We are a consumer brand for pool care and have our products made under contract. Our customers own private pools of up to 15 m by 8 m, and they need a corded robotic pool cleaner that does floor and walls unattended.

1. Volume: 30,000 a year. The maker is an injection moulder that buys in motors and metal parts. Its moulds can have side slides, but no collapsing or unscrewing cores; assembly is by hand.
2. It cleans the floor and the walls up to the waterline in a two-hour cycle. It travels at 12 m/min or more and turns without help.
3. It moves at least 15 m³/h through its filter, catches fine dust as well as leaves, and holds 1.5 kg of wet debris.
4. It runs from our poolside supply: 29 V DC, 180 W at most, through 18 m of our floating cable, which is 8 mm across with two 1 mm² cores. About 24 V reach the robot.
5. It fits a storage caddy of 500 mm long, 460 mm wide and 320 mm high inside, and weighs no more than 9.5 kg dry without the cable.
6. Owners lift it out full of water, by the handle or by the cable. Either must take 200 N.
7. Electrical parts are protected to IP68 in pools up to 4 m deep. The water is chlorinated or salt, at up to 35 °C, and the robot also stands in the sun.
8. Put into the water, it sinks by itself and lands the right way up.
9. The owner empties it from above, and replaces worn scrubbing surfaces, without tools.
10. With everything open that an owner can open by hand, a 12 mm test finger cannot touch the pump's moving parts.

The designer's answer:

**Holding on to a wall**

The hardest case is the wall. The robot must press itself on, drive upward and still scrub. Flooded, it should weigh only a few newtons in the water; lifted out, it can pull with 200 N. So I want a hull that floods, one small dry box, and a shell that drains.

Four wheels would be simpler than tracks. But with 332 mm between axles and the belly 14 mm off the floor, a step's edge would ground it between the wheels. A toothed track on each side carries the robot over such an edge and also takes the drive to the rear axle. I choose tracks, with front wheels 145 mm and rear ones 81 mm across the lugs.

Two gearmotors would let the tracks turn the robot. The second would lie where the controller board now is, add 0.69 kg and need another sealed shaft. I use one gearmotor, on the right, and steer with water jets. The right track turns the rear brush, and that turns the left track, so both run alike. The price is that steering depends on the jets alone.

**From one pinion to two tracks and two brushes**

The gearmotor gives 2.5 N m at 120 rpm. Its 12-tooth pinion drives a 43-tooth ring inside the right front wheel, which turns at 120 × 12/43 = 33.5 rpm. With 40 track pitches of 10.55 mm a turn, that is 14.1 m/min. The pull is 2.5 × 43/12 ÷ 0.067 m = 133 N before losses, against about 7 N of estimated weight in water; brushes, wet bearings and track bending use most of what is needed.

The tooth force, 2.5 N m ÷ 15 mm = 167 N, acts 48 mm outside the shaft's ball bearing. A plain bush in the chassis wall, next to the pinion, takes it. The front wheels run on acetal bushes with 0.3 mm of play and water as lubricant, because seals there would only trap sand.

A second pinion in the same ring turns the front brush at 120 rpm. Its fins move at 32 m/min, over twice the travel speed, so they scrub. The rear brush turns at 64 rpm and its fins reach 6.5 mm below the floor line, where they fold. Each brush is a keyed PVC tube with two soft half sleeves buttoned round it. A closed sleeve would have to come off over the end of the tube; the halves come off with the brush in place.

**One pump, three jets**

The pump motor gives 0.32 N m at 3,000 rpm, and the 68 mm impeller takes about 0.3 N m, or 94 W. Water enters a 150 × 25 mm slot behind a soft skirt, rises through a flap into the basket, passes 0.27 m² of pleats and reaches the impeller from the flooded hull. The pump therefore draws on every seam, and I close the shells to 0.2 mm.

Above the impeller a hood with one window rocks 40° each way. In the middle it feeds a jet out of the lid, which presses the robot down; to either side it feeds a steering jet. A magnet or motor in the water would need its own sealing. Instead a standard servo hangs dry in a turret of the box's cover and turns the hood through one sealed shaft and two mitre gears.

At 14 m³/h the lid's slots, about 2,100 mm², give 1.9 m/s and 3.9 kg/s × 1.9 = 7 N. That only equals the weight in water, so climbing also needs the suction under the skirt, still to be worked out.

**One dry box**

Separate pods for pump and drive would need two lids and a wet lead between them. One box of glass-filled polypropylene holds both motors, servo and board. A 2.5 mm O-ring in a 1.9 mm groove is squeezed by 24%. At 4 m the water presses on the cover with 39 kPa × 119.5 × 228 mm, about 1,060 N, hence the ribs. The drive and pump shafts each have two pressure-type lip seals with grease between them.

The supply allows 180 W ÷ 29 V = 6.2 A. Pump 4.9 A, drive 1 A, servo and controller 0.25 A make 6.15 A. When the drive takes its full 1.9 A, the controller throttles the pump to 4 A. The cable is anchored in the top cover and runs in a slack turn to a sealed plug on the box, so that no pull reaches the plug. Two tongues of the cover slide under the nose's rim and share that pull.

**Shells, basket and moulds**

At 30,000 a year almost everything is injection moulded. Lid, trim, nose and top cover are ASA for the sun, 2.8 mm thick, and drawn vertically; side slides form jet openings and hinge bores. Thread-forming screws avoid moulded threads. Tracks are TPU, moulded 1% short and stretched on, which saves a tensioner. The drive's output shaft and the steering shaft are 316 steel, turned, with ground seal tracks. The gearmotor's bracket is stamped from galvanised steel and stays dry.

The lid opens with a finger latch and folds right back. The basket lifts out by its bail, and its floor swings open to drop the leaves.

**Assembly**

The box is filled, closed and leak-tested first; then pump casing, hood and ducts go on top. This unit is lowered into the chassis, centred by the drive bush and screwed from below. Float, nose, trim, louvres and top cover follow, then the brushes, wheels, tracks and side panels, and last the basket and lid. For service, the top cover comes off with four screws and gives access to the cable's plug.

**Check against the brief**

1. Tooling: met; the moulds need only side slides, and soft studs strip out. Volume: open until hand assembly, with 85 screws, is timed.
2. Speed: met, 14.1 m/min at rated torque against 12. Two hours sweep 0.3 m × 14.1 × 120 = 508 m², about 1.7 times the floor and walls of the largest pool, even if it is 4 m deep throughout. Climbing, turning and real coverage: to be tested.
3. Flow: missed on my estimate, about 14 m³/h against 13 kPa, give or take a tenth; a tank test must settle it. The supply has no power to spare for the pump, so before release the passages between skirt and jets must be widened until 15 m³/h takes no more than 0.9 × 14 × 13 ÷ 15 = 11 kPa, in case the pump is that tenth weaker; wider slots in the lid would cost thrust on the wall. Dust and the 1.5 kg load: to be tested.
4. Supply: not shown. 6.15 A in steady running leaves 0.05 A, so the controller's measuring error must come off the pump's share. The pump starts at 6 A with the drive off, which with the controller lies right at the limit: to be tested, with a gentler start if it trips.
5. Size: met, 451 mm of 500 long over the rear fins, 417 of 460 wide, 288 of 320 high. Mass: met, 8.3 kg of 9.5.
6. Lifting: to be tested. The grip lies ahead of the handle's four screws, so the front pair takes well over 50 N each. The cable loads the top cover 36 mm ahead of its nearest screws, and these pass their share through the pump's casing to the dry box. The cable's swivel has no pull rating yet: it needs one of 200 N.
7. IP68 at 4 m: to be tested; every box is leak-tested. Chlorine, salt and sun: open; acetal and NBR parts need a soak test, the latch, nose window and tracks UV-stable grades.
8. Sinking: to be tested. A foam float high in the nose puts the centre of buoyancy an estimated 6 mm above the centre of mass. Some air stays in the lid until the pump runs; 0.7 litres would keep the robot afloat, so its volume must be worked out.
9. Emptying without tools: met. Changing the sleeves needs no tools either, but the brush must be turned by hand against the gearmotor to reach its second row of buttons: to be tested.
10. Finger guard: met; for the 12 mm finger, gaps are under 8 mm above the impeller and under 9 mm below it.

Weak spots still open: a plastic box sheds heat poorly, so the controller throttles the pump at 70 °C; whether 35 °C water brings it there must be calculated. The tracks will slacken as they creep, and need a tensioner if their teeth then skip. The floor and latch springs are 304 steel and will suffer first in salt pools, so they must become 316. A choked filter loads its snapped-in panels hard, so their catches need a strength sum, and the controller must watch the pump's current for it and then slow the pump. Whether the current shows it clearly, while the seams still let water in, must be tried with a clogged basket. The model still lacks this watch, the 316 springs, the wider passages of point 3, the current margin of point 4, the swivel's rating and the UV-stable grades.

design.py (build123d, millimetres) builds the pieces and their assembly, and ends with product, the parts list, where each made piece names the folder of its shop programs. Its other words: bodies: what moves as one, the first standing still; joins: how the copies of a body hold; joints: a tree, each at 0 in the pose drawn; after: joints that move first; holds_by: the pair that keeps a setting, or hand, or load; flexible: thin and springy; stops: copies that meet at the end of a range; couples: gears, screws, belts and cables; rolls: how it runs on the floor; springs: their two ends; cables: drawn only; order: each copy with the way it comes from, and how far; show: about six seconds of the product at work; comes_out: pulls right out; along: threaded on before the wire is fixed; in_place: wound, tied or threaded where it sits; limbs: a latch, tab or flap that bends as part of its piece; yearly: how many are made in a year; spec: the ratings, loads, sizes and flows of such a product; drives: what moves each axis; tools: tool points with their payload. Part 1 of 4:

FILE: design.py
"""Corded, tracked robotic pool cleaner. Front (handle, large wheels) is +x, the drive side is -y."""

import functools
import math

from build123d import *
from build123d.topology import SkipClean


# ---- mouldings
WALL = 2.8  # shells and covers
TUB_WALL = 3.0
DRAFT, PIN_DRAFT, SHUT_OFF = 1.0, 0.6, 3  # the last where steel shuts on steel
GATE_NOTCH = (6, 0.8)  # width and depth of a notch that sinks a gate's scar where another piece lies close
SEAM = 0.2  # between neighbouring shells; the pump draws on the whole hull, so they shut closely
PILOT, BOSS, CLEAR = 3.3, 8.6, 4.6  # for ST4.2 thread-forming screws
PILOT_S, BOSS_S, CLEAR_S = 2.3, 6.4, 3.3  # for ST2.9

# ---- tracks and axles
PITCH = 10.55  # of the inner teeth as fitted, on the middle of the band, which keeps its length in a bend
TRACK_TEETH, FRONT_TEETH, REAR_TEETH = 94, 40, 21
TRACK_STRETCH = 1.01  # the loop is moulded 10 short, and pulls with about 30 N once it is on
BAND, LUG = 3.2, 3.6
TRACK_IN, TRACK_OUT = 172, 208
FRONT_PITCH_R, REAR_PITCH_R = (n * PITCH / math.tau for n in (FRONT_TEETH, REAR_TEETH))
FRONT_R, REAR_R = FRONT_PITCH_R - BAND / 2, REAR_PITCH_R - BAND / 2
WHEELBASE = 331.9  # the way round both pitch circles is TRACK_TEETH pitches long
FRONT_X, FRONT_Z = 150, FRONT_R + BAND + LUG
REAR_X, REAR_Z = FRONT_X - WHEELBASE, REAR_R + BAND + LUG
AXLE_SLOPE = math.degrees(math.atan2(FRONT_Z - REAR_Z, WHEELBASE))  # the upper run climbs twice as steeply
AXLE_SPAN = math.hypot(WHEELBASE, FRONT_Z - REAR_Z)
TRACK_MIDDLE = (AXLE_SPAN + FRONT_R - REAR_R) / 2
TRACK_DROP = (REAR_Z + (FRONT_Z - REAR_Z) * TRACK_MIDDLE / AXLE_SPAN) * (1 - 1 / TRACK_STRETCH)  # it stands the unstretched loop on the floor

GUIDE, TOOTH = 8, 3  # depth of the track's guide teeth and of its driving teeth
WHEEL_IN, WHEEL_OUT, FLANGE_AT, FLANGE_T = 173, 194.5, 200.5, 2.2  # distances from the middle plane, as all depths of the running gear
WEB = 2.6
MODULE, RING_TEETH, PINION_TEETH, SHIFT, BACKLASH = 2.5, 43, 12, 0.3, 0.4
MESH = MODULE * (RING_TEETH - PINION_TEETH) / 2
DRIVE_ANGLE, BRUSH_ANGLE = 141, -56  # where the two pinions stand round the front axle
DRIVE_X, DRIVE_Z = FRONT_X + MESH * math.cos(math.radians(DRIVE_ANGLE)), FRONT_Z + MESH * math.sin(math.radians(DRIVE_ANGLE))
BRUSH_X, BRUSH_Z = FRONT_X + MESH * math.cos(math.radians(BRUSH_ANGLE)), FRONT_Z + MESH * math.sin(math.radians(BRUSH_ANGLE))
FLAT_START, PINION_HUB, PINION_IN, PINION_SEAT, PINION_OUT = 167.5, 168, 174, 183.5, 188.5
SHAFT_D, SHAFT_END, SHAFT_FLATS, DRIVE_BUSH = 12, 11, 9, 20  # the flatted end passes the seals without touching their lips
STUB_D, STUB_END, STUB_BUSH = 26, 199.4, 32
PLAY = 0.3  # on the diameter of every water-lubricated bearing
REAR_JOURNAL, REAR_BUSH, REAR_BOSS, REAR_HUB, HEX_AF, HEX_END = 24, 32, 178.4, 181, 20, 196
TUBE_D, TUBE_WALL, KEY_DEPTH = 50, 2.5, 1.8
REAR_BRUSH, FRONT_BRUSH = 150, 134  # half lengths
REAR_FIN_R, FRONT_FIN_R = 47, 42.2  # each brush stands with a lock toward the floor and the next fin on it; as they pass, the floor folds the rear fins by 6.5 and the front ones by 2
FINS, FIRST_FIN = 5, 32.5  # on each half of a sleeve, and the angle from its lock to the first
FIN_PITCH = (180 - 2 * FIRST_FIN) / (FINS - 1)
SLEEVE_T, LOCK_T, FIN_T, SLIT, STUD_R = 2, 2.1, (1.5, 0.9), 1.2, 31  # a fin's thickness at root and tip (Shore 60 A: a row folds under 2 N); the radius at which a sleeve is buttoned
REAR_BRUSH_TURN, FRONT_BRUSH_TURN = 180 - 16 * 360 / REAR_TEETH, -2 * 360 / PINION_TEETH  # whole teeth
FLOOD_PORT = (13.5, 9)  # four in each end of a brush let the air out of its tube, and the water when it is lifted: inner radius and width
THRUST_RING = (44, 39, 160.6)  # on a rear adapter: outside, inside and end
PLUG_JOURNAL, HOLDER_IN, HOLDER_SCREWS = 16, 139, 18.5
PANEL_RIM, PANEL_FACE, PANEL_WALL, PANEL_RIB = 206, 208.5, 2.4, 202
PANEL_PINS = [(245, 33), (245, -33), (246, 0), (92, 16), (92, -16), (73, 0)]  # along and across the axle line
PANEL_CLIPS = [(55, -1), (259, 1)]  # along the axle line, and the way the barb points
POCKET, POCKET_SCREWS, POCKET_SEAT, POCKET_TOP = (104, 212, 24), (96, 220), 176, 183

# ---- chassis tub, inside
BELLY_Z, FLOOR_Z = 14, 14 + TUB_WALL
CHEEK, CHEEK_RIM = 164, 171
REAR_CHEEK = [(161.7, 0), (160.3, 130)]  # y, z of the drafted inner faces
FRONT_CHEEK = [(161.3, 0), (160.4, 86), (161.1, 150)]
BELLY = [(-260, 96), (-128.5, 94, 54), (-126.8, BELLY_Z, 4), (125.6, BELLY_Z, 4), (126.8, 85.6, 45), (260, 85.6), (260, 300), (-260, 300)]  # arches over both brushes
HULL_CORNER, HULL_CORNER_R, HULL_BOW = (-92, 79), 66, 10  # the ribbed rear hull in plan; its back is bowed by this angle each way
HULL_ROWS = [(8, 0, -4), (58, 0.3, -0.5), (100, 0.55, 3), (133, 0.8, 6), (154, 0.95, 9), (167, 1, 13.5), (178, 1, 21)]  # height at the rear, share of the trim's slope, flare
RIB_PITCH, RIB_WIDTH, RIB_HEIGHT, RIBS = 7.7, 3.8, 1.1, 38  # ribs on each side of the middle
FORE_TUB = [(26.2, 5), (24.8, 126), (40, 148.4), (139, 148.4), (150, 144.3), (160.6, 137.5), (163.2, 88.4), (215, 88.4), (215, 5)]
FORE_RELIEF = ([(160.6, 137.5), (161.6, 88.4), (170, 88.4), (170, 137.5)], 130)  # the front wall leans 3 degrees where the nose's edge lies on it, and is thinner between: section and half width
FORE_ROOM = [(28.6, 5), (27.2, 160), (158.6, 160), (156.8, 5)]
SHELF = [(0, 175), (163.3, 175), (163.3, 148.6), (176, 137.5, 60), (193, 105, 150), (205, 55, 300), (208.5, 0)]  # the nose stands on its edge
DECK_END, BRIM_END = -146, 116
INTAKE_X, INTAKE, INTAKE_TOP = -53, (25, 150), 46
SKIRT_HALF, SKIRT_Z = (34, 132), 6  # the water enters under its edge
SKIRT_PLUGS = [(INTAKE_X + s * SKIRT_HALF[0], y) for s in (1, -1) for y in (-118, -66, -22, 22, 66, 118)]
DRAIN_PLUGS = [(-156, y) for y in (-78, -45, -15, 15, 45, 78)]
DRAIN_HOLES = [(x, y) for x in ((-149, -141.5), (-139, -133)) for y in (-75, -45, -15, 15, 45, 75)]
PLUG_D = 4.4
VENT, CHEEK_VENT = 4, (15, 103)
SPRINGS_AT = [(INTAKE_X + a * 48, b * 80) for a in (1, -1) for b in (1, -1)]
GUIDE_PLAY, GUIDE_TOP, GUIDE_LEAD, SEAT_GAP = 0.5, 52, (9, 22), 1  # ribs that lead the basket onto the intake: the ramp's width and height; their ledges lie so far under it
MOTOR_LEGS, MOTOR_LEG_Z = [(42, -96), (42, 76), (112, -62), (112, 62)], 44
NOSE_POSTS = [((145, 141), 146), ((174, 84), 135)]  # x, y and height of the joint, on each side
NOSE_FLOAT, NOSE_FLOAT_Z = [(114, -24, 4), (114, -74, 4), (100, -74, 4), (100, -120, 4), (166, -120, 4), (166, -74, 4), (200, -74), (200, -24)], (141, 226)
FLOAT_PEGS, FLOAT_PEG = [(130, -45), (130, -85)], (8, 24)  # across and long
TRIM_POST, TRIM_EAR = ((-170, 62), 207), ((46, 172), 136)

# ---- skins. Canopy, flank and cover rows: x, then (y, z) from the middle outward
CANOPY = [
    (-200, [(0, 265), (50, 263), (80, 257), (94, 251), (104, 244), (131, 214), (160, 160)]),
    (-160, [(0, 273), (55, 271), (90, 263), (106, 255), (117, 245), (141, 214), (169, 158)]),
    (-100, [(0, 282), (58, 279), (97, 271), (120, 256), (136, 232), (157, 200), (182, 148)]),
    (-45, [(0, 287), (60, 284), (101, 275), (129, 255), (149, 220), (167, 187), (189, 138)]),
    (12, [(0, 287), (60, 284), (102, 275), (132, 253), (155, 208), (171, 178), (192, 130)]),
]
LID_ROWS = CANOPY + [(90, [(0, 280), (60, 277), (102, 266), (131, 246), (154, 206), (169, 175), (189, 130)])]
FLANK_ROWS = CANOPY + [
    (65, [(0, 256), (60, 253), (102, 242), (137, 217), (162, 186), (179, 159), (195, 128)]),
    (120, [(0, 210), (60, 207), (102, 199), (137, 185), (161, 171), (181, 158), (201, 138)]),
    (175, [(0, 165), (60, 164), (102, 160), (135, 151), (158, 141), (180, 129), (202, 112)]),
]
COVER_ROWS = [
    (-10, [(0, 284), (50, 282), (90, 275), (115, 266), (135, 253)]),
    (30, [(0, 283), (50, 281), (90, 274), (115, 265), (135, 252)]),
    (70, [(0, 279), (50, 277), (90, 269), (115, 260), (135, 249)]),
    (95, [(0, 272), (50, 270), (90, 263), (115, 256), (135, 248)]),
    (112, [(0, 259), (50, 259), (90, 254), (115, 249), (135, 243)]),
    (127, [(0, 238), (50, 238), (90, 237), (115, 235), (135, 233)]),
    (143, [(0, 222), (50, 222), (90, 221), (115, 220), (135, 219)]),
    (168, [(0, 209), (50, 209), (90, 208), (115, 207), (135, 206)]),
]
# Skirt and nose rows: z, then (y, x) from the middle line round to the side
SKIRT_ROWS = [
    (115, [(0, -214), (62, -210), (106, -199), (143, -178), (167, -147), (179, -104), (184, -40), (186, 40), (184, 113), (172, 148), (150, 168)]),
    (180, [(0, -195), (60, -192), (100, -184), (135, -166), (158, -139), (172, -100), (180, -40), (182, 40), (180, 110), (168, 143), (146, 163)]),
    (295, [(0, -158), (57, -157), (92, -154), (122, -143), (144, -122), (160, -91), (172, -40), (175, 40), (173, 104), (161, 134), (139, 154)]),
]
NOSE_ROWS = [
    (80, [(0, 210), (55, 206), (105, 194), (140, 175), (160, 146), (166, 100), (167, 50), (167, -10)]),
    (141, [(0, 197), (55, 193), (103, 181), (138, 163), (157, 136), (163, 95), (164, 50), (164, -10)]),
    (180, [(0, 181), (55, 177), (101, 166), (134, 149), (152, 125), (158, 90), (159, 48), (159, -10)]),
    (207, [(0, 166), (54, 162), (98, 152), (128, 138), (144, 117), (151, 86), (153, 46), (153, -10)]),
    (230, [(0, 159), (52, 156), (94, 147), (121, 134), (135, 114), (142, 84), (144, 45), (144, -10)]),
    (248, [(0, 155), (50, 152), (88, 143), (112, 130), (125, 111), (131, 83), (134, 44), (135, -10)]),
    (264, [(0, 152), (46, 149), (80, 140), (100, 127), (110, 108), (116, 82), (119, 43), (120, -10)]),
]
LID_CORNER = (12.5, 208.5)  # x, z where lid, trim and nose meet
LID_SEAM_SLOPE, LID_FRONT_SLOPE = -0.22, 0.87  # dz/dx of the seam on the trim, dx/dz of the front edge
TRIM_LOW, TRIM_SLOPE = (19, 127), -0.245  # the lowest corner of the trim, and its edge from there back
TRIM_TOP = [(24, 196), (37, 188), (93, 176.5), (131, 165)]  # under the louvre to the tip
TRIM_TIP = (124.5, 148)
NOSE_FOOT = [(41, 148.5), (139, 148.5), (150, 144.4), (160.7, 137.6), (163.3, 88.5), (225, 88.5)]
NOSE_TOP = [(106, 251.5), (54.7, 257)]
HANDLE_AT, HANDLE_TILT = (108, 233), 21  # rear corner of its seat; it leans forward
# Handle rows: y, top rear corner (u, w), top front corner (u, w), lean of the rear face
HANDLE_ROWS = [(0, 20, 57, 52, 57, 8), (24, 19, 57, 51, 57, 8), (48, 16, 57, 49, 57, 10), (70, 11, 55, 45, 55, 12), (90, 2, 47, 40, 42, 14), (108, -7, 32, 36, 14, 14), (124, -13, 17, 31, -13, 14), (142, -16, -8, 24, -40, 14)]
HANDLE_ARCH = [(-104.3, -20), (-102.3, 17, 15), (-78, 42, 30), (78, 42, 30), (102.3, 17, 15), (104.3, -20)]  # y, w
HANDLE_SCREWS = [(u, s * y) for u, y in ((9, 114), (22, 111)) for s in (1, -1)]
FENDER = [(124.5, 147.5), (128, 130), (160.9, 130), (160.7, 141), (152, 154), (131, 164.5)]
WINDOW = (78, 120, 140)  # half width, bottom and top of the dark window in the nose
LOUVRE = [(16.5, 207, 6), (40.7, 235, 6), (86.8, 227.6, 7), (98.5, 175.8, 6), (34, 189.8, 7)]
FUNNEL_IN, FUNNEL_OUT, FUNNEL_STEP = 122, 162, 8
FUNNEL = [[(31, 207.8, 3), (43, 224, 3), (75.5, 220, 3), (78, 186.8, 3), (38, 194.8, 3)], [(21, 207.4, 4), (42, 234, 4), (87, 225, 4), (93, 181.6, 4), (36.9, 193.7, 4)]]
# The louvre's two barbs: x from and to, depth of the crest, and the groove (y, z) in which the nose's wall lies
LOUVRE_BARBS = [(68, 80, 153.2, [(-155, 187), (-155, 178), (-158.9, 178), (-158.1, 187)]), (20, 40, 142.2, [(-146.3, 217), (-143.1, 225), (-146.4, 225), (-149.6, 217)])]
VANES = [[(24, 221.3), (75.6, 212), (84, 175)], [(16, 213), (69, 204), (76.5, 177)], [(16, 203.4), (63, 195), (68.5, 178)]]

# ---- lid and covers
HINGE_X, HINGE_Z, KNUCKLE, DOWEL = -173.4, 249.3, 9, 4
KNUCKLES = (8, 24, 40)  # the trim's knuckle lies between the first two, the lid's between the last two
GRILLE = [(-163, -64, 14), (-88, -56, 14), (-88, 56, 14), (-163, 64, 14)]
GRILLE_SLOTS, GRILLE_FLOOR = (-149, -110, 38), 262
LINER_Z, CUP_Z, BRIDGE_Z, LINER_T = 235, 248, 256, 2.5  # undersides
LINER_SCREWS = [((x, s * y), z) for x, y, z in ((-96, 90, CUP_Z), (-8, 90, CUP_Z), (44, 50, BRIDGE_Z)) for s in (1, -1)]
GRILLE_SCREWS = [(-132, s * 48) for s in (1, -1)]
LATCH_X, LATCH_Z, LATCH_PIN, LATCH_BEARING, LATCH_T = 66, 272.5, 4.4, (42, 44.6), 3
BULKHEAD, HOOK_WELL = (33, 57.5, 118), (63.5, 79, 15.5, 244.5)  # the wall round the latch's bay: its back, side and end; the well under the hook: its ends, half width and floor
LID_DUCT_END = 57  # between the latch's arms
LATCH_SPRINGS = [(47, s * 35) for s in (1, -1)]
# The air in basket and hull rises into the lid's duct, and leaves by the latch's bay: two holes over the basket, and notches in the duct's walls (x, y, floor)
BASKET_VENTS, DUCT_VENTS, DUCT_VENT = [(INTAKE_X, s * 25) for s in (1, -1)], [(-5, 40, 280), (-5, -40, 280), (58, 0, 278)], 6
COVER_VENTS = [(66.5, s * 62) for s in (1, -1)]  # at the top cover's crest, under the lid's edge
DECK_Z, RECESS_Z, RECESS_HALF = 244, 254, 52  # top faces of the top cover's deck and of the latch's recess
DECK_NOTCH = (27.5, 58.5)  # for the liner's ramp: its end and half width
COVER_SCREWS = [(4, s * 122) for s in (1, -1)]  # into the trim
RECESS_SCREWS = [(78, s * 40) for s in (1, -1)]  # into the manifold, beside the latch's hook
COVER_FRONT = [(102, 123.4, 4), (105, 94, 4), (146, 92, 12), (155, 54, 150), (158.6, 18, 150)]
# Two tongues slide under the nose's rim, beside and ahead of the cable's anchor, and hand a pull on the cable to the nose
COVER_TONGUES, COVER_DROP = [(106.5, 118, 92, 100), (134, 160, 66, 92)], 6.5  # the cover's foot lies so far under the handle's seat
CABLE_AT, CABLE_D, RELIEF_Z, RELIEF_THREAD, RELIEF_FLANGE = (114, 73), 8, 234, 20, 26

# ---- motor unit
BOX, BOX_Z, BOX_TOP, BOX_WALL, BOX_FLANGE, COVER_T = (26.5, 146, -129, 99, 25), 68, 119, 3, 9.8, 3.2
BOX_CHAMFER = 128  # the floor rises from here to clear the arch over the front brush
BOX_SCREWS, BOX_SCREW_OUT = ((63, 96), (-82, -37, 7, 52)), 5.8  # and one at each corner
SEAL_CORD, SEAL_GROOVE, SEAL_INSET = 2.5, (3.3, 1.9), 0.2
BOX_RIB, FLOOR_RIBS, COVER_RIBS, INNER_RIB = (2.4, 12), (-96, -62, 62), (-104, -66, 0), 59.8
EDGE_RIB = (9, 48)  # on the cover, over the O-ring: its height, and half the gap that lets the water to the pump
SEAL_T, DRIVE_SEAL, PUMP_SEAL, INNER_SEAL, PUMP_SEAL_Z, SLINGER = 7, 26, 22, 20, 117.5, (28, 2)  # each motor's shaft has two seals, one behind the other, with grease between them
PUMP_BOSS = PUMP_SEAL_Z + 2 * SEAL_T + 0.5
SOCKET_PANEL, SOCKET_RING = 2.5, 1  # the wall at a socket, and its ring as squeezed
# The supply's socket, to IEC 61076-2: place, body's thread, flange across and high, tail, coupling thread and its length, nut's flats
SUPPLY_SOCKET = ((98, 80), 16, 20, 4, 15, 12, 9, 19)
SUPPLY_PLUG = (15, 42)  # across and long; it passes the strain relief's nut
PUMP_X, PUMP_D, PUMP_LENGTH, PUMP_FACE, PUMP_EARS, PUMP_SHAFT, PUMP_TIP = 64, 63, 86, 112, 39, 8, 167
POT_D, POT_Z = 72, 21
GEAR_FACE, GEAR_D, GEAR_LENGTH, GEAR_BOLTS = 106, 42, (50, 67), 17.5
BRACKET_T, BRACKET_HALF, BRACKET_FOOT, BRACKET_SCREWS = 2, 18, 84, [(85, -96), (85, -80)]
BRACKET_FOOT_X, BRACKET_FOOT_END, BRACKET_RELIEF = (76, 94), -73, 3
SHAFT_BOSS, SEAL_SEAT, SOCKET_D, SOCKET = (32, 152), 137.5, 18, (110, 131)
BEARING = (15, 24, 5)  # 6802; it floats in its seat, and the gearmotor locates the shaft
SHAFT_STEP, SHAFT_CONE = SOCKET[1] + BEARING[2] + 0.5, 2  # where the seal track starts, and the lead-in at its end
CROSS_PIN, CROSS_PIN_AT, SOCKET_DEPTH, END_THREAD = 3, 119, 19, (10, 13)
BOARD, BOARD_Z = (36, 122, 38, 86), 80
BOARD_SCREWS = [(BOARD[0] + 4, BOARD[2] + 4), (BOARD[0] + 4, BOARD[3] - 4), (BOARD[1] - 19, BOARD[2] + 4), (BOARD[1] - 4, BOARD[3] - 4)]  # the gearmotor slides in past the third boss

# ---- pump and jets
JET_Z, THROAT_Z, DUCT_WALL = 178, 137, 2.5  # axis of the diverter, underside of the throat
HOOD_X, HOOD_R, CASING_R, HOOD_WINDOW, HOOD_SWING = (PUMP_X - 45, PUMP_X + 45), 56.5, 57, 21, 40
IMPELLER_D, IMPELLER_Z, IMPELLER_HUB, BLADES, BLADE_SWEEP = 68, (148, 169.5), 14, 4, 72
BLADE_PITCH, BLADE_T = (32, 56), (2.4, 1)  # pitch at the leading and the trailing edge; thickness in the middle and at both edges
TRUNNION, GUARD_FINS, MANIFOLD_TAB = 10, 24, 4
HOOD_END_GAP, HOOD_COLLAR = 1, (14, 0.4)  # the hood's ends swing clear of the casing's drafted walls; a thrust collar round each trunnion: across, and its end play
THROAT_SCREWS = [(PUMP_X + a * 31, b * 51.5) for a in (1, -1) for b in (1, -1)]
MANIFOLD_SCREWS = [(PUMP_X + a * 42, b * 65) for a in (1, -1) for b in (1, -1)]
CHIMNEY, CHIMNEY_MOUTH = (21.5, 97, 35), (23.4, 95)  # inside: ends and half width; the ends of its mouth over the hood's window
GUARD_BARS, GUARD_BAR = 4, 1.8
SIDE_DUCT, DUCT_ROOF, NOZZLE_T, FLAP_AT, FLAP_T = (32, 82, 180.3, 231), 233.2, 2, 62, 1.5
DUCT_END, DUCT_DRAFT = FUNNEL_IN - SEAM - NOZZLE_T, 0.5

# ---- steering: the servo hangs dry in a turret of the motor cover, and turns the diverter by a sealed shaft and two mitre gears
STEER_X, SERVO_EARS = 129, 134.5  # the shaft's axis; height of the underside of the servo's ears
SERVO_CASE, SERVO_EAR, SERVO_SPLINE = (-10.1, 30.3, 10, -15.5, 10), (7.05, 2.5), (12, 15.4)  # from the ears and the output: ends, half width, bottom and top; an ear's length and thickness; the spline's ends
SERVO_HOLES = [(s * 5, y) for y in (-14.65, 34.85) for s in (1, -1)]  # 49.5 x 10, as on every standard servo
TURRET, TURRET_ROOF = (117.4, 142.8, -18, 38.2, 3), 150.5  # inside
STEER_D, STEER_COLLAR, STEER_END, STEER_FLATS, STEER_SEAL, STEER_THREAD = 10, 12, 9, 7, 22, (7, 10)
STEER_SEAL_Z = TURRET_ROOF + BOX_WALL
STEER_FOOT, STEER_SHOULDER, STEER_FLAT_START, STEER_CONE, STEER_SOCKET = SERVO_EARS + SERVO_SPLINE[0], TURRET_ROOF - 0.3, STEER_SEAL_Z + SEAL_T, 1, (5.3, 5)
MITRE_MODULE, MITRE_TEETH, MITRE_BACKLASH, MITRE_R = 1.5, 16, 0.3, 12.7
MITRE_TOE, MITRE_SEAT, MITRE_BACK, MITRE_HUB = 8, 10.5, 13, 17  # depths from the point where the two axes meet

# ---- basket
BASKET_X, BASKET, BASKET_Z, BASKET_SHOULDER, BASKET_WALL = INTAKE_X, (61, 105.5), 40, 214, 2.2  # half sizes
COLLAR_LIP, LIP_BEVEL = (5, 0.3), 1.6  # under the lid, round the collar: its depth and play; its rear is bevelled for the lid's swing
LEAD_RIB, REAR_LEAD, SIDE_LEAD = (1.6, 1, 3.5), (60, 4.4), (-104, 2.4)  # ribs under that lip: thickness, heights of land and ramp; y or x of each pair, and its ramp's width
COLLAR_INSET, FILTER_Z, FILTER_HALF, FILTER_DEPTH, PLEAT = 8, (54, 206), (93, 49), 9, 5.5
BAIL_Z, BAIL_REACH, BAIL_OPEN = 219, 74, 105  # it folds to the rear, where a hand gets under it
BAIL_PIN, BAIL_EYE = (8, 7, 2.4), 4.4  # ISO 8746: length, head across and high; the eye turns on the ridges of its grooves
TRAY_T, TRAY_RIM, TRAY_LIP, TRAY_PLAY, INLET_TOP = 2.5, 2.4, 5, 0.2, 72  # the floor is a tray with a groove for the basket's edge
BASKET_HINGE, HINGE_LUG, FLOOR_EAR = (-117, 45.5), 7.5, 3
CLASP_ROOT, CLASP_CATCH, CLASP_NOSE, CLASP_BITE = 26, 45.5, 2.2, 1.3
CLASP_HALF, BARB_HALF = 13.5, 5
INLET_PLUGS = [(INTAKE_X - 11.5, y) for y in (-60, -20, 20, 60)]

# ---- cable tail
FLOAT_D, FLOAT_AT, SWIVEL_D, SWIVEL_LENGTH, SWIVEL_X, TAIL_Y = 46, 20, 34, 110, -25, 245


# ---------------------------------------------------------------- helpers
SIDE = Plane((0, 0, 0), x_dir=(1, 0, 0), z_dir=(0, -1, 0))  # sketch in x, z; depth runs out to the drive side
END = Plane.YZ  # sketch in y, z; depth is x
HANDLE = Plane((HANDLE_AT[0], 0, HANDLE_AT[1])).rotated((0, HANDLE_TILT, 0))
SIDES = (1, -1)


def tan(degrees):
    return math.tan(math.radians(degrees))


def polar(radius, degrees, about=(0, 0)):
    return about[0] + radius * math.cos(math.radians(degrees)), about[1] + radius * math.sin(math.radians(degrees))


def rect(x0, x1, y0, y1, radius=0):
    return [(x0, y0, radius), (x1, y0, radius), (x1, y1, radius), (x0, y1, radius)]


def both(half):
    """An outline that is symmetric about y = 0, from its corners on one side."""
    return [*half, *((p[0], -p[1], *p[2:]) for p in half[::-1] if p[1])]


def outline(corners, inset=0.0):
    """A closed wire through corners (x, y) or (x, y, radius), moved inward by inset. A function of the inset may stand for the corners."""
    if callable(corners):
        return corners(inset)
    points = [Vector(c[0], c[1]) for c in corners]
    way = math.copysign(1, sum(a.cross(b).Z for a, b in zip(points, points[1:] + points[:1])))
    runs = []
    for k, (p, corner) in enumerate(zip(points, corners)):
        a, b = (p - points[k - 1]).normalized(), (points[(k + 1) % len(points)] - p).normalized()
        left_a, left_b = Vector(-a.Y, a.X), Vector(-b.Y, b.X)
        p = p + (left_a + left_b) * (way * inset / (1 + a.dot(b)))
        if len(corner) > 2 and corner[2]:
            turn = math.atan2(a.cross(b).Z, a.dot(b))
            radius = max(corner[2] - inset * way * math.copysign(1, turn), 0.3)
            back = radius * math.tan(abs(turn) / 2)
            runs.append([p - a * back, p + (b - a).normalized() * (radius / math.cos(turn / 2) - radius), p + b * back])
        else:
            runs.append([p])
    edges = []
    for run, following in zip(runs, runs[1:] + runs[:1]):
        edges += [Edge.make_three_point_arc(*run)] if len(run) > 1 else []
        edges.append(Edge.make_line(run[-1], following[0]))
    return Wire(edges)


def prism(corners, start, end, draft=DRAFT, inset=0.0, on=Plane.XY):
    """An outline extruded from depth start to end; it narrows by draft on the way."""
    first = outline(corners, inset).moved(on.offset(start).location)
    if not draft:
        return Solid.extrude(Face(first), on.z_dir * (end - start))
    last = outline(corners, inset + abs(end - start) * tan(draft)).moved(on.offset(end).location)
    if any(e.geom_type != GeomType.LINE for e in first.edges()):
        return Solid.make_loft([first, last], ruled=True)
    sides = [Face(Wire.make_polygon([a @ 0, a @ 1, b @ 1, b @ 0])) for a, b in zip(first.edges(), last.edges())]
    return Solid(Shell([Face(first), *sides, Face(last)]))


def across(corners, inset=0.0, half=260):
    """A side outline (x, z) taken right across the robot."""
    return prism(corners, -half, half, 0, inset, SIDE)


def peg(d, at, start, end, draft=DRAFT, on=Plane.XY):
    """A round boss or core pin at (x, y), d across at depth start, narrowing toward end."""
    base = Plane(on.from_local_coords((*at, start)), x_dir=on.x_dir, z_dir=on.z_dir * math.copysign(1, end - start))
    length = abs(end - start)
    return Solid.make_cone(d / 2, d / 2 - length * tan(draft), length, base) if draft else Solid.make_cylinder(d / 2, length, base)


def lozenge(corners, low, middle, high, inset=0.0):
    """An outline that is drafted both ways from the parting at middle."""
    return fused(prism(corners, middle, high, inset=inset), prism(corners, middle, low, inset=inset))


def boss(at, seat, root, d=BOSS, pilot=PILOT):
    """A screw boss with its pilot hole, from its seat back to its root."""
    return less(peg(d, at, seat, root, -DRAFT), peg(pilot, at, seat, root, PIN_DRAFT))


def turned(corners):
    """A section (radius, z), or (radius, z, corner radius), revolved about z."""
    return Solid.revolve(Face(outline(corners).moved(SIDE.location)), 360, Axis.Z)


def pair(*solids):
    """Features of one side, and their mirror images."""
    return [*solids, *(s.mirror(Plane.XZ) for s in solids)]


def common(first, *others):
    """What the solids share."""
    for other in others:
        first = Compound(first.intersect(other).solids())
    return first


def less(first, *others):
    return Compound(first.cut(*others).solids())


def fused(first, *others):
    return Compound(first.fuse(*others).solids())


def spun(solid, angles):
    return [solid.rotate(Axis.Z, a) for a in angles]


def net(rows, wall, levels):
    """The points of rows that lie across "x" or "z", mirrored about y = 0 and moved inward by wall."""
    lines = []
    for k, (level, half) in enumerate(rows):
        before, after = rows[max(k - 1, 0)], rows[min(k + 1, len(rows) - 1)]
        points = []
        for i, p in enumerate(half):
            along = Vector(half[min(i + 1, len(half) - 1)]) - Vector(half[i - 1]) if i else Vector(1, 0)
            inward = Vector(along.Y, -along.X).normalized() * math.copysign(1, half[0][1] - half[-1][1])
            lean = (Vector(after[1][i]) - Vector(before[1][i])).dot(inward) / (after[0] - before[0])
            points.append(Vector(p) + inward * (wall * math.hypot(1, lean)))
        points = [Vector(-p.X, p.Y) for p in points[:0:-1]] + points
        lines.append([Vector(level, p.X, p.Y) if levels == "x" else Vector(p.Y, p.X, level) for p in points])
    return lines


def smooth(lines, order):
    """A solid under one fair surface through lines of points, which follow one another along the axis order."""
    lines = [Edge.make_spline(line).positions([k / 40 for k in range(41)]) for line in lines]
    columns = [Edge.make_spline(list(column)).positions([k / 20 for k in range(21)]) for column in zip(*lines)]
    surface = Face.make_surface_from_array_of_points(columns, 0.08, min_deg=3, max_deg=3)
    first, *borders, last = surface.edges().sort_by(order)
    ends = [Face(Wire([e, Edge.make_line(e @ 1, e @ 0)])) for e in (first, last)]
    borders = [e if ((e @ 0) - (borders[0] @ 0)).dot(order.direction) ** 2 < 100 else e.reversed(reconstruct=True) for e in borders]
    return Solid(Shell([surface, *ends, Face.make_surface_from_curves(*borders)])).fix()


def skin(rows, wall, levels):
    """A smooth solid through such rows; with wall, the room inside it."""
    return smooth(net(rows, wall, levels), Axis.X if levels == "x" else Axis.Z)


def seam_z(x):
    return LID_CORNER[1] + LID_SEAM_SLOPE * (x - LID_CORNER[0])


def lid_front(z):
    return LID_CORNER[0] + LID_FRONT_SLOPE * (z - LID_CORNER[1])


def trim_z(x):
    return TRIM_LOW[1] + TRIM_SLOPE * (x - TRIM_LOW[0])


def seat_z(x):
    return HANDLE_AT[1] - tan(HANDLE_TILT) * (x - HANDLE_AT[0])


@functools.cache
def lid_skin(wall=0.0):
    return common(skin(LID_ROWS, wall, "x"), skin(SKIRT_ROWS, wall, "z"))


@functools.cache
def flank_skin(wall=0.0):
    return common(skin(FLANK_ROWS, wall, "x"), skin(SKIRT_ROWS, wall, "z"))


@functools.cache
def nose_skin(wall=0.0):
    return skin(NOSE_ROWS, wall, "z")


@functools.cache
def cover_skin(wall=0.0):
    top = skin(COVER_ROWS, wall, "x").faces().sort_by(SortBy.AREA)[-1]
    return Solid.extrude(top, (0, 0, -150))


@functools.cache
def handle_skin(wall=0.0):
    """In the handle's own frame: x runs across the grip, z up its legs."""
    wires = []
    rows = [(-r[0], *r[1:]) for r in HANDLE_ROWS[:0:-1]] + HANDLE_ROWS
    for k, (y, u0, w0, u1, w1, lean) in enumerate(rows):
        a, b = rows[max(k - 1, 0)], rows[min(k + 1, len(rows) - 1)]
        drop = wall * (math.hypot(1, (b[2] + b[4] - a[2] - a[4]) / 2 / (b[0] - a[0]) * math.cos(math.atan2(w0 - w1, u1 - u0))) - 1) * math.hypot(1, (w0 - w1) / (u1 - u0))
        foot = -75 - wall
        corners = [(u0 - (w0 - foot) * tan(lean), foot), (u1 + (w1 - foot) * tan(1.5), foot), (u1, w1 - drop, 4.5), (u0, w0 - drop, 4.5)]
        wires.append(outline(corners, wall).moved(SIDE.offset(y).location))
    return Solid.make_loft(wires)


# ---------------------------------------------------------------- running gear: z is the distance from the robot's middle plane
def teardrop(inset=0.0):
    """The track's inner face, from the rear axle along the axle line."""
    rear, front, a = REAR_R - inset, FRONT_R - inset, 90 + AXLE_SLOPE
    p = [polar(rear, a), polar(rear, 180), polar(rear, -a), *(polar(front, t, (AXLE_SPAN, 0)) for t in (-a, 0, a))]
    return Wire([Edge.make_three_point_arc(*p[:3]), Edge.make_line(p[2], p[3]), Edge.make_three_point_arc(*p[3:]), Edge.make_line(p[5], p[0])])


def on_track(share, along=0.0, out=0.0):
    """The point at that share of the pitch line from its rear end, so much further along and so far outside the inner face."""
    rear, front = REAR_PITCH_R * math.radians(90 - AXLE_SLOPE), FRONT_PITCH_R * math.radians(90 + AXLE_SLOPE)
    half = rear + WHEELBASE + front
    s = (2 * half * share + along + half) % (2 * half) - half
    way, s = math.copysign(1, s), abs(s)
    if s < rear:
        x, y = polar(REAR_R + out, 180 + math.degrees(s / REAR_PITCH_R))
    elif s < rear + WHEELBASE:
        x, y = polar(s - rear, -AXLE_SLOPE, polar(REAR_R + out, 270 - AXLE_SLOPE))
    else:
        x, y = polar(FRONT_R + out, -math.degrees((half - s) / FRONT_PITCH_R), (AXLE_SPAN, 0))
    return Vector(x, way * y)


def as_moulded(shape):
    """From the track as fitted to the track before it is stretched."""
    return scale(shape, 1 / TRACK_STRETCH, about=(TRACK_MIDDLE, 0, (WHEEL_OUT + FLANGE_AT) / 2))


def make_track():
    """Drawn as moulded, so it lies a little in the wheels that stretch it."""
    crest, lugs = BAND + LUG, TRACK_TEETH // 2
    lug = [(-4.4, BAND), (-1.6, crest), (-0.7, crest), (0, crest - 0.6), (0.7, crest), (1.6, crest), (4.4, BAND)]
    tread = []
    for k in range(lugs):
        points, middle, following = [on_track(k / lugs, *p) for p in lug], on_track((k + 0.5) / lugs, 0, BAND), on_track((k + 1) / lugs, *lug[0])
        straight = (middle - (points[-1] + following) / 2).length < 0.03
        tread += [*(Edge.make_line(a, b) for a, b in zip(points, points[1:])), Edge.make_line(points[-1], following) if straight else Edge.make_three_point_arc(points[-1], middle, following)]
    guide = [(TRACK_IN + 0.4, 1), (TRACK_IN + 0.4, -TOOTH), (WHEEL_OUT + 0.5, -TOOTH), (WHEEL_OUT + 0.5, -GUIDE), (FLANGE_AT - 0.5, -GUIDE), (FLANGE_AT - 0.5, 1)]
    tooth = common(prism([(2.35, 1), (-2.35, 1), (-1.3, -TOOTH), (-1, -GUIDE), (1, -GUIDE), (1.3, -TOOTH)], TRACK_IN, TRACK_OUT, 0), prism([(out, z) for z, out in guide], -3, 3, 0, on=END))
    stations = [(on_track(k / TRACK_TEETH), on_track(k / TRACK_TEETH, 0, 1)) for k in range(TRACK_TEETH)]
    with BuildPart() as track, SkipClean():
        add(Solid.extrude(Face(Wire(tread), [teardrop()]).moved(Pos(0, 0, TRACK_IN)), (0, 0, TRACK_OUT - TRACK_IN)))
        add(prism(teardrop, TRACK_OUT + 0.2, TRACK_IN - 1, -40, -BAND - 0.2), mode=Mode.INTERSECT)  # the lugs ramp down to the outer edge
        add([tooth.moved(Plane(p, x_dir=(q - p).cross(Vector(0, 0, 1))).location) for p, q in stations])
    return as_moulded(track.part)


def sprocket(teeth, radius):
    """The rim of a wheel, with a gap for each tooth of the track."""
    gap = [(-3.4, 0.1), (-2.5, TOOTH + 0.3), (2.5, TOOTH + 0.3), (3.4, 0.1)]
    return [polar(radius - down, 360 * k / teeth + math.degrees(along / radius)) for k in range(teeth) for along, down in gap]


def toothed(teeth, flank):
    """A gear's outline, from three points (radius, half angle) of a flank: root, middle and tip."""
    edges = []
    for k in range(teeth):
        up, down = [polar(r, 360 * k / teeth - a) for r, a in flank], [polar(r, 360 * k / teeth + a) for r, a in flank[::-1]]
        following = polar(flank[0][0], 360 * (k + 1) / teeth - flank[0][1])
        edges += [Edge.make_three_point_arc(*up), Edge.make_line(up[2], down[0]), Edge.make_three_point_arc(*down), Edge.make_line(down[2], following)]
    return Wire(edges)


def involute(teeth, root, tip, extra):
    """A spur gear's outline as a function of its inset; extra widens each tooth on the pitch circle."""
    pitch = MODULE * teeth / 2
    base, roll = pitch * math.cos(math.radians(20)), lambda a: math.tan(a) - a

    def wire(inset):
        half = (MODULE * (math.pi / 2 + 2 * SHIFT * tan(20)) + extra) / 2 / pitch + roll(math.radians(20))
        return toothed(teeth, [(r - inset * 0.5, math.degrees(half - roll(math.acos(min(base / r, 1))) - inset / r)) for r in (root - inset * 0.5, (root + tip) / 2, tip - inset * 0.5)])

    return wire


def double_d(d, flats, start, end, draft):
    """A round with two flats."""
    return common(peg(d, (0, 0), start, end, draft), prism(rect(-d, d, -flats / 2, flats / 2), start, end, draft))


def wheel_collar(radius):
    """Outer radius of the collar that carries a wheel's flange, inside the guide teeth."""
    return radius - GUIDE - 2


def make_front_wheel():
    pitch, collar, web = MODULE * RING_TEETH / 2, wheel_collar(FRONT_R), WHEEL_OUT - WEB
    window = [(28, -12, 9), (48, -18, 2), (51, 0, 30), (48, 18, 2), (28, 12, 9)]
    with BuildPart() as wheel, SkipClean():
        add(peg(2 * collar, (0, 0), WHEEL_OUT, FLANGE_AT))
        add(peg(2 * collar - 4.8, (0, 0), FLANGE_AT, WHEEL_OUT), mode=Mode.SUBTRACT)
        add([peg(STUB_BUSH + 6.4, (0, 0), WHEEL_OUT, CHEEK + 2.8), peg(STUB_BUSH + 6.4, (0, 0), WHEEL_OUT, STUB_END - 0.4)])  # hub
        add(spun(prism(window, WHEEL_OUT, WHEEL_OUT + 2, 1, -1.4), range(0, 360, 90)))  # beads round the windows
        add(spun(prism(rect(18, collar - 1, -0.9, 0.9), WHEEL_OUT, WHEEL_OUT + 2.5, 1), range(45, 360, 90)))  # spoke ribs
        add(prism(sprocket(FRONT_TEETH, FRONT_R), WHEEL_OUT, WHEEL_IN, 0.6))
        ring_gear = less(prism(involute(RING_TEETH, pitch - 0.6 * MODULE, pitch + 1.6 * MODULE, BACKLASH / 2), web, WHEEL_IN, -0.7), peg(STUB_BUSH + 6.4, (0, 0), WHEEL_OUT, CHEEK))
        add([peg(2.4, polar(pitch + 2.8, 360 * (k + 0.5) / RING_TEETH), WHEEL_OUT, WHEEL_IN, PIN_DRAFT) for k in range(RING_TEETH)], mode=Mode.SUBTRACT)  # each tooth is cored; the rim behind stays whole, 4.5 thick
        add([ring_gear, *spun(prism(window, WHEEL_OUT + 3, web - 1, 1), range(0, 360, 90)), peg(STUB_BUSH + PLAY, (0, 0), CHEEK, STUB_END)], mode=Mode.SUBTRACT)
    return wheel.part


def make_wheel_flange(radius):
    collar, top = wheel_collar(radius), FLANGE_AT + FLANGE_T
    with BuildPart() as flange:
        with BuildSketch(Plane.XZ):
            Polygon((collar - 4.6, top), (collar - 4.5, FLANGE_AT - 2.8), (collar - 2.9, FLANGE_AT - 2.8), (collar - 2.45, FLANGE_AT - 2.2), (collar - 2.4, FLANGE_AT), (radius - 0.6, FLANGE_AT), (radius - 0.7, top), align=None)
        revolve(axis=Axis.Z)
    return flange.part


def make_front_flange():
    return make_wheel_flange(FRONT_R)


def make_rear_flange():
    return make_wheel_flange(REAR_R)


def make_front_bush():
    with BuildPart() as bush:
        add([peg(STUB_BUSH, (0, 0), CHEEK, STUB_END - 0.2), peg(STUB_BUSH + 7, (0, 0), CHEEK, CHEEK + 2.4)])
        chamfer(bush.edges().group_by(Axis.Z)[-1], 0.6)
        add(peg(STUB_D + 0.45, (0, 0), CHEEK, STUB_END), mode=Mode.SUBTRACT)
        add(spun(prism(rect(STUB_D / 2 - 1.1, STUB_D / 2 + 1, -1.5, 1.5), STUB_END - 0.2, STUB_END - 6, 1), (0, 180)))  # lugs for the stub's grooves
    return bush.part


def make_wheel_disc():
    with BuildPart() as disc:
        add(peg(STUB_BUSH + 10, (0, 0), STUB_END, STUB_END + WEB, 2))
        chamfer(disc.edges().group_by(Axis.Z)[-1], 0.6)
        add([peg(3.6, polar(7.4, a), STUB_END, STUB_END - 3, 3) for a in (45, 225)])  # keyed into the stub's pockets
        add(peg(CLEAR, (0, 0), STUB_END, STUB_END + WEB, 0), mode=Mode.SUBTRACT)
    return disc.part


def make_pinion():
    pitch = MODULE * PINION_TEETH / 2
    with BuildPart() as pinion:
        add(prism(involute(PINION_TEETH, pitch - 0.95 * MODULE, pitch + 1.2 * MODULE, -BACKLASH / 2), PINION_IN, PINION_OUT, 0.7))
        add([peg(20.6, (0, 0), PINION_IN, PINION_SEAT), peg(20.2, (0, 0), PINION_OUT, PINION_SEAT + 2.5)], mode=Mode.SUBTRACT)  # cored from both sides
        add(peg(SHAFT_END + 5, (0, 0), PINION_SEAT, PINION_HUB))
        add(double_d(SHAFT_END + 0.1, SHAFT_FLATS + 0.1, PINION_SEAT, PINION_HUB, -PIN_DRAFT), mode=Mode.SUBTRACT)
        add(peg(CLEAR, (0, 0), PINION_SEAT, PINION_OUT, 0), mode=Mode.SUBTRACT)
    return pinion.part


def crush_ribs(hole, start, end):
    """Twelve ribs round a bush, which its hole presses down."""
    ribs = Compound(spun(prism(rect(hole / 2 - 2, hole, -1.2, 1.2), start, end, 0.6), range(0, 360, 30)))
    return common(ribs, peg(hole + 0.1, (0, 0), start, end))


def make_drive_bush():
    """It takes the pinion's tooth load off the gearmotor's shaft, and centres the motor unit in the chassis. The pinion keeps it in"""
    with BuildPart() as bush:
        add([peg(DRIVE_BUSH - 2.4, (0, 0), CHEEK, CHEEK - 8), peg(DRIVE_BUSH + 5, (0, 0), CHEEK, PINION_HUB - 0.5)])
        add(crush_ribs(DRIVE_BUSH, CHEEK, CHEEK - 6))
        add(peg(SHAFT_D + PLAY + 0.2, (0, 0), CHEEK - 8, FLAT_START, PIN_DRAFT), mode=Mode.SUBTRACT)
    return bush.part


def hexagon(flats):
    return [polar(flats / math.sqrt(3), a) for a in range(0, 360, 60)]


HEX_HOLES = [polar(6.5, a) for a in range(0, 360, 60)]
GATE_PAD = (0, HEX_AF / 2 + 1.5)  # takes the rear wheel's sprue, clear of flange and track


def make_rear_wheel():
    collar, web = wheel_collar(REAR_R), WHEEL_OUT - WEB
    with BuildPart() as wheel:
        add(prism(sprocket(REAR_TEETH, REAR_R), WHEEL_OUT, WHEEL_IN, 0.6))
        add(peg(2 * (REAR_R - TOOTH) - 5.4, (0, 0), web, WHEEL_IN, -DRAFT), mode=Mode.SUBTRACT)
        add(peg(2 * collar, (0, 0), WHEEL_OUT, FLANGE_AT))
        add(peg(2 * collar - 4.8, (0, 0), FLANGE_AT, WHEEL_OUT), mode=Mode.SUBTRACT)
        add([peg(HEX_AF + 7.6, (0, 0), web, REAR_HUB), peg(HEX_AF + 7.6, (0, 0), web, HEX_END + WEB), peg(3.6, GATE_PAD, HEX_END + WEB, FLANGE_AT, 5)])
        add(prism(hexagon(HEX_AF + 0.15), REAR_HUB, HEX_END, 0.5), mode=Mode.SUBTRACT)
        add([peg(CLEAR, (0, 0), HEX_END, FLANGE_AT, 0), *(peg(3.6, at, HEX_END, FLANGE_AT, 0) for at in HEX_HOLES)], mode=Mode.SUBTRACT)
    return wheel.part


def make_rear_bush():
    with BuildPart() as bush:
        add([peg(REAR_BUSH - 2.4, (0, 0), REAR_BOSS, REAR_BRUSH + 6), peg(REAR_BUSH + 4, (0, 0), REAR_BOSS, REAR_HUB - 0.7)])
        add(crush_ribs(REAR_BUSH, REAR_BOSS, REAR_BRUSH + 8))
        add(peg(REAR_JOURNAL + PLAY, (0, 0), REAR_BRUSH + 2.7, REAR_HUB), mode=Mode.SUBTRACT)
    return bush.part


def tube_section(radius, width):
    """A circle with four keyways: the brush tube's outside or inside, and what fits there."""
    points = []
    for a in range(0, 360, 90):
        top, bottom = math.degrees((width / 2 + 0.8) / radius), math.degrees(width / 2 / radius)
        points += [polar(radius - KEY_DEPTH, a - bottom), polar(radius - KEY_DEPTH, a + bottom), *(polar(radius, a + top + (90 - 2 * top) * k / 12) for k in range(13))]
    return points

TUBE_OUTSIDE, TUBE_INSIDE = tube_section(TUBE_D / 2, 3.5), tube_section(TUBE_D / 2 - TUBE_WALL, 6.5)


def make_tube(half):
    with BuildPart() as tube:
        with BuildSketch(Plane.XY.offset(-half)):
            Polygon(*TUBE_OUTSIDE, align=None)
            Polygon(*TUBE_INSIDE, align=None, mode=Mode.SUBTRACT)
        extrude(amount=2 * half)
    return tube.part


def make_rear_tube():
    return make_tube(REAR_BRUSH)


def make_front_tube():
    return make_tube(FRONT_BRUSH)


def tube_plug(end):
    """The keyed cup and flange that go into a brush tube which ends at that depth."""
    cup = fused(prism(TUBE_INSIDE, end, end - 3, 0, -0.03), prism(TUBE_INSIDE, end - 3, end - 20, 0.7, -0.03), peg(TUBE_D + 6, (0, 0), end, end + 2.7, 2))
    return less(cup, peg(TUBE_D - 2 * TUBE_WALL - 7.6, (0, 0), end, end - 20, -DRAFT))


def flood_ports(end):
    """Between the keys: a window through the flange, and a groove along the cup, so that the tube floods right up to its crown."""
    (inner, width), bore = FLOOD_PORT, TUBE_D / 2 - TUBE_WALL
    window = prism(rect(inner, bore + 0.5, -width / 2, width / 2, 1), end, end + 12, -DRAFT)
    groove = prism(rect(bore - KEY_DEPTH, bore + 1, 0.5 - width / 2, width / 2 - 0.5), end, end - 20, -0.5)
    return [*spun(window, range(45, 360, 90)), *spun(groove, range(45, 360, 90))]


def make_rear_adapter():
    """Its keys carry the torque, and its thrust ring, 0.7 from the cheek, keeps it in the tube."""
    outer, inner, end = THRUST_RING
    with BuildPart() as adapter:
        add(less(peg(outer, (0, 0), REAR_BRUSH + 2, end), peg(inner, (0, 0), REAR_BRUSH + 2, end, -DRAFT)))
        add([tube_plug(REAR_BRUSH), peg(REAR_JOURNAL, (0, 0), REAR_BRUSH + 2.7, REAR_HUB - 0.1), prism(hexagon(HEX_AF), REAR_HUB - 0.1, HEX_END, 0.5)])
        add(peg(REAR_JOURNAL - 5.5, (0, 0), REAR_BRUSH, REAR_HUB - 2.6), mode=Mode.SUBTRACT)
        add([peg(PILOT, (0, 0), HEX_END, REAR_HUB - 3, PIN_DRAFT), *(peg(4.4, at, HEX_END, REAR_HUB - 3) for at in HEX_HOLES)], mode=Mode.SUBTRACT)  # all go through
        add(flood_ports(REAR_BRUSH), mode=Mode.SUBTRACT)  # they part the thrust ring into four pads
    return adapter.part


def make_brush_plug(end=CHEEK - 5):
    with BuildPart() as plug:
        add([tube_plug(FRONT_BRUSH), peg(PLUG_JOURNAL, (0, 0), FRONT_BRUSH + 2.7, end)])
        chamfer(plug.edges().group_by(Axis.Z)[-1], 0.5)
        add([peg(PLUG_JOURNAL - 5.6, (0, 0), FRONT_BRUSH, end - 2.6), *flood_ports(FRONT_BRUSH)], mode=Mode.SUBTRACT)
    return plug.part


def make_drive_plug():
    with BuildPart() as plug:
        add(make_brush_plug(PINION_HUB - 0.2))
        add(double_d(SHAFT_END, SHAFT_FLATS, PINION_SEAT, PINION_HUB - 0.2, -PIN_DRAFT))
        add(peg(PILOT, (0, 0), PINION_SEAT, PINION_HUB - 4, PIN_DRAFT), mode=Mode.SUBTRACT)
    return plug.part


def make_brush_bush():
    with BuildPart() as bush:
        add([peg(PLUG_JOURNAL + 4.4, (0, 0), HOLDER_IN, CHEEK - 6), peg(PLUG_JOURNAL + 10, (0, 0), HOLDER_IN, FRONT_BRUSH + 3.5)])
        chamfer(bush.edges().group_by(Axis.Z)[-1], 0.5)
        add(peg(PLUG_JOURNAL + PLAY, (0, 0), FRONT_BRUSH + 2.7, CHEEK), mode=Mode.SUBTRACT)
    return bush.part


def make_brush_holder():
    with BuildPart() as holder:
        add([peg(TUBE_D, (0, 0), HOLDER_IN, HOLDER_IN + 2.5, 2), peg(PLUG_JOURNAL + 9.4, (0, 0), HOLDER_IN + 1, CHEEK)])
        add([*(peg(BOSS, (s * HOLDER_SCREWS, 0), HOLDER_IN + 1, CHEEK) for s in SIDES), prism(rect(-HOLDER_SCREWS, HOLDER_SCREWS, -1.2, 1.2), HOLDER_IN + 1, CHEEK - 8, 0.6)])
        add(peg(PLUG_JOURNAL + 4.34, (0, 0), HOLDER_IN, CHEEK), mode=Mode.SUBTRACT)
        add([peg(PILOT, (s * HOLDER_SCREWS, 0), CHEEK, HOLDER_IN + 2.5, PIN_DRAFT) for s in SIDES], mode=Mode.SUBTRACT)
        add(prism([*((z - BRUSH_Z, y) for y, z in FRONT_CHEEK[:2]), (50, 170), (-50, 170)], -30, 30, 0, on=END), mode=Mode.SUBTRACT)  # it lies on the drafted cheek
    return holder.part


def make_sleeve(half, reach, segments):
    """Half a sleeve: two are buttoned together round the tube, and come off with the brush in place."""
    hub, (root, tip) = TUBE_D / 2 + SLEEVE_T, FIN_T
    step = (2 * half - 0.6) / (2 * segments + 0.5)
    slits, studs = ([s * step * (k + shift) for k in range(segments) for s in SIDES] for shift in (0.25, 0.75))
    fin = prism([(hub - 1, -root / 2), (reach, -tip / 2), (reach, tip / 2), (hub - 1, root / 2)], 0.3 - half, half - 0.3, 0)
    with BuildPart() as sleeve:
        with BuildSketch(Plane.XY.offset(0.3 - half)):
            Circle(hub)
            Polygon(*TUBE_OUTSIDE, align=None, mode=Mode.SUBTRACT)
            split(bisect_by=Plane.XZ, keep=Keep.BOTTOM)
            for s in SIDES:  # the lock takes the place of a fin: one edge has the buttonholes, the other the studs
                Polygon(*[(s * x, y) for x, y in ((hub - 1, 0), (STUD_R + 4, 0), (STUD_R + 4, LOCK_T - 0.2), (hub - 1, LOCK_T))][::s], align=None)
        extrude(amount=2 * half - 0.6)
        add(spun(fin, [FIRST_FIN + k * FIN_PITCH for k in range(FINS)]))
        add([turned(rect(hub + 3, reach + 1, z - SLIT / 2, z + SLIT / 2)) for z in slits], mode=Mode.SUBTRACT)
        add([peg(PLUG_D, (STUD_R, z), 0, -LOCK_T, 0, SIDE) for z in studs], mode=Mode.SUBTRACT)
        add([plug((-STUD_R, z), -1, LOCK_T).moved(SIDE.location) for z in studs])
    return sleeve.part


def make_rear_sleeve():
    return make_sleeve(REAR_BRUSH, REAR_FIN_R, 5)


def make_front_sleeve():
    return make_sleeve(FRONT_BRUSH, FRONT_FIN_R, 7)


def clip_catch(along):
    """Depth of the tub's inner face where a panel's clip comes through."""
    return 161.0 if along < AXLE_SPAN / 2 else 160.5


def make_side_panel():
    inner, (wide, deep) = PANEL_FACE - PANEL_WALL, GATE_NOTCH
    with BuildPart() as panel:
        add(prism(teardrop, PANEL_RIM - PANEL_WALL, PANEL_RIM, 1.5, 0.9))
        add(prism(teardrop, PANEL_RIM, PANEL_FACE, 62, 7.5))  # the raised face
        add(prism(teardrop, PANEL_RIM - PANEL_WALL, inner, 62, 8.1), mode=Mode.SUBTRACT)
        add(prism(rect(AXLE_SPAN - wide / 2, AXLE_SPAN + wide / 2, -FRONT_R - 2, 0.9 + deep - FRONT_R), PANEL_RIM - PANEL_WALL, PANEL_RIM, -1.5), mode=Mode.SUBTRACT)
        for s in (1, 0, -1):  # three ribs through the pins
            (a0, b0), (a1, b1) = [(a, s * b) for a, b in (PANEL_PINS[3], PANEL_PINS[0])]
            ends = [(a, b0 + (b1 - b0) * (a - a0) / (a1 - a0)) for a in (48, 262)]
            add(prism([(ends[0][0], ends[0][1] - 0.75), (ends[1][0], ends[1][1] - 0.75), (ends[1][0], ends[1][1] + 0.75), (ends[0][0], ends[0][1] + 0.75)], inner, PANEL_RIB, 1))
        add([peg(8.2, at, inner, PANEL_RIB - 12) for at in PANEL_PINS])
        add([peg(5, at, PANEL_RIB - 12, inner) for at in PANEL_PINS], mode=Mode.SUBTRACT)
        for along, way in PANEL_CLIPS:
            catch = clip_catch(along) - 0.15
            arm = [(-1.3, inner), (-0.7, catch - 5), (0.6, catch - 5), (1.9, catch - 0.8), (1.9, catch), (0.9, catch), (0.9, PANEL_RIB - 1), (1.95, PANEL_RIB - 1), (2, inner)]
            add(common(prism([(along + way * u, z) for u, z in arm], -9, 9, 0, on=SIDE), prism(rect(along - 9, along + 9, -7, 7), inner, catch - 6, 1)))
    return panel.part


def under_ears():
    """The room under the pocket cover's ears; it widens toward the rim."""
    return prism(rect(POCKET_SCREWS[0] - 60, POCKET_SCREWS[1] + 60, -5, 5), POCKET_SEAT, CHEEK, -SHUT_OFF)


def make_pocket_cover():
    a0, a1, half = POCKET
    with BuildPart() as cover:
        add(prism(rect(a0, a1, -half, half, 5), CHEEK + 0.2, POCKET_TOP, 1.5))
        add(prism(rect(POCKET_SCREWS[0] - 5, POCKET_SCREWS[1] + 5, -5, 5, 4.5), POCKET_SEAT, POCKET_SEAT + 2.5))  # screw ears
        add(common(prism(rect(a0 - 0.1, a1 + 0.1, -half, half), POCKET_SEAT, CHEEK + 0.2, 0.5), under_ears()))
        add(prism(rect(a0, a1, -half, half, 5), CHEEK + 0.2, POCKET_TOP - 2.2, 1.5, 2.2), mode=Mode.SUBTRACT)
        add([peg(CLEAR, (a, 0), POCKET_SEAT, POCKET_TOP, 0) for a in POCKET_SCREWS], mode=Mode.SUBTRACT)
    return cover.part


def make_side_float():
    a0, a1, half = POCKET
    with BuildPart() as block:
        add(prism(rect(a0, a1, -half, half, 6), CHEEK + 0.05, POCKET_TOP - 2.25, 1.5, 2.4))
    return block.part


# ---------------------------------------------------------------- chassis tub
AXLE_LINE = Plane((REAR_X, 0, REAR_Z), x_dir=(math.cos(math.radians(AXLE_SLOPE)), 0, math.sin(math.radians(AXLE_SLOPE))), z_dir=(0, -1, 0))


def hull_point(s, flare):
    """The rear hull's plan at s from the middle of its back, so far outside the base line."""
    (cx, cy), bow = HULL_CORNER, math.radians(HULL_BOW)
    back = cy / math.sin(bow) + HULL_CORNER_R
    past = s - back * bow - HULL_CORNER_R * (math.pi / 2 - bow)
    if s < back * bow:
        return polar(back + flare, 180 - math.degrees(s / back), (cx + cy / math.tan(bow), 0))
    if past < 0:
        return polar(HULL_CORNER_R + flare, 90 - math.degrees(past / HULL_CORNER_R), HULL_CORNER)
    return cx + past, cy + HULL_CORNER_R + flare


def rim_z(x):
    return HULL_ROWS[-1][0] + TRIM_SLOPE * (x + 180)


@functools.cache
def hull(wall=0.0):
    """The rear hull: ribbed outside, and with wall, the smooth room in it."""
    stations = [(k * RIB_PITCH + ds, h) for k in range(RIBS) for ds, h in ((-RIB_WIDTH / 2, 0), (0, RIB_HEIGHT), (RIB_WIDTH / 2, 0))][1:] + [(312, 0)]
    stations, rows = ([(s, 0) for s in range(0, 321, 10)], HULL_ROWS + [(184, 1, 26)]) if wall else (stations, HULL_ROWS)
    lines = []
    for k, (height, share, flare) in enumerate(rows):
        a, b = rows[max(k - 1, 0)], rows[min(k + 1, len(rows) - 1)]
        points = []
        for s, rib in stations:
            fade = 1 - 0.12 * min(max((s - 110) / 50, 0), 1) - 0.34 * min(max((s - 225) / 75, 0), 1)  # the flare shrinks to about half toward the front wheels
            x, y = hull_point(s, flare * fade + rib - wall * math.hypot(1, fade * (b[2] - a[2]) / (b[0] - a[0])))
            points.append(Vector(x, y, height + share * TRIM_SLOPE * (x + 180)))
        lines.append([Vector(p.X, -p.Y, p.Z) for p in points[:0:-1]] + points)
    if wall:
        return smooth(lines, Axis.Z)
    edges = [Edge.make_spline(list(column), parameters=[row[0] for row in rows]) for column in zip(*lines)]
    flanks = [Face.make_surface_from_curves(a, b) for a, b in zip(edges, edges[1:] + edges[:1])]
    return Solid(Shell([*flanks, *(Face(Wire.make_polygon(line)) for line in (lines[0], lines[-1]))])).fix()


def fore_room():
    return common(across(FORE_ROOM), prism([(-160.1, 5), (160.1, 5), (161.7, 160), (-161.7, 160)], 0, 200, 0, on=END))


def fore_relief(grow=0.0):
    section, half = FORE_RELIEF
    return across(section, -grow, half + grow)


def tub_posts():
    """Where the tub is screwed from below to what stands on it: place, height of the joint, height of the foot."""
    sides = [(*TRIM_POST, 90), (*NOSE_POSTS[0], 60), (*NOSE_POSTS[1], 80)]
    return [((x, s * y), top, foot) for (x, y), top, foot in sides for s in SIDES] + [(at, MOTOR_LEG_Z, BELLY_Z - 1) for at in MOTOR_LEGS]
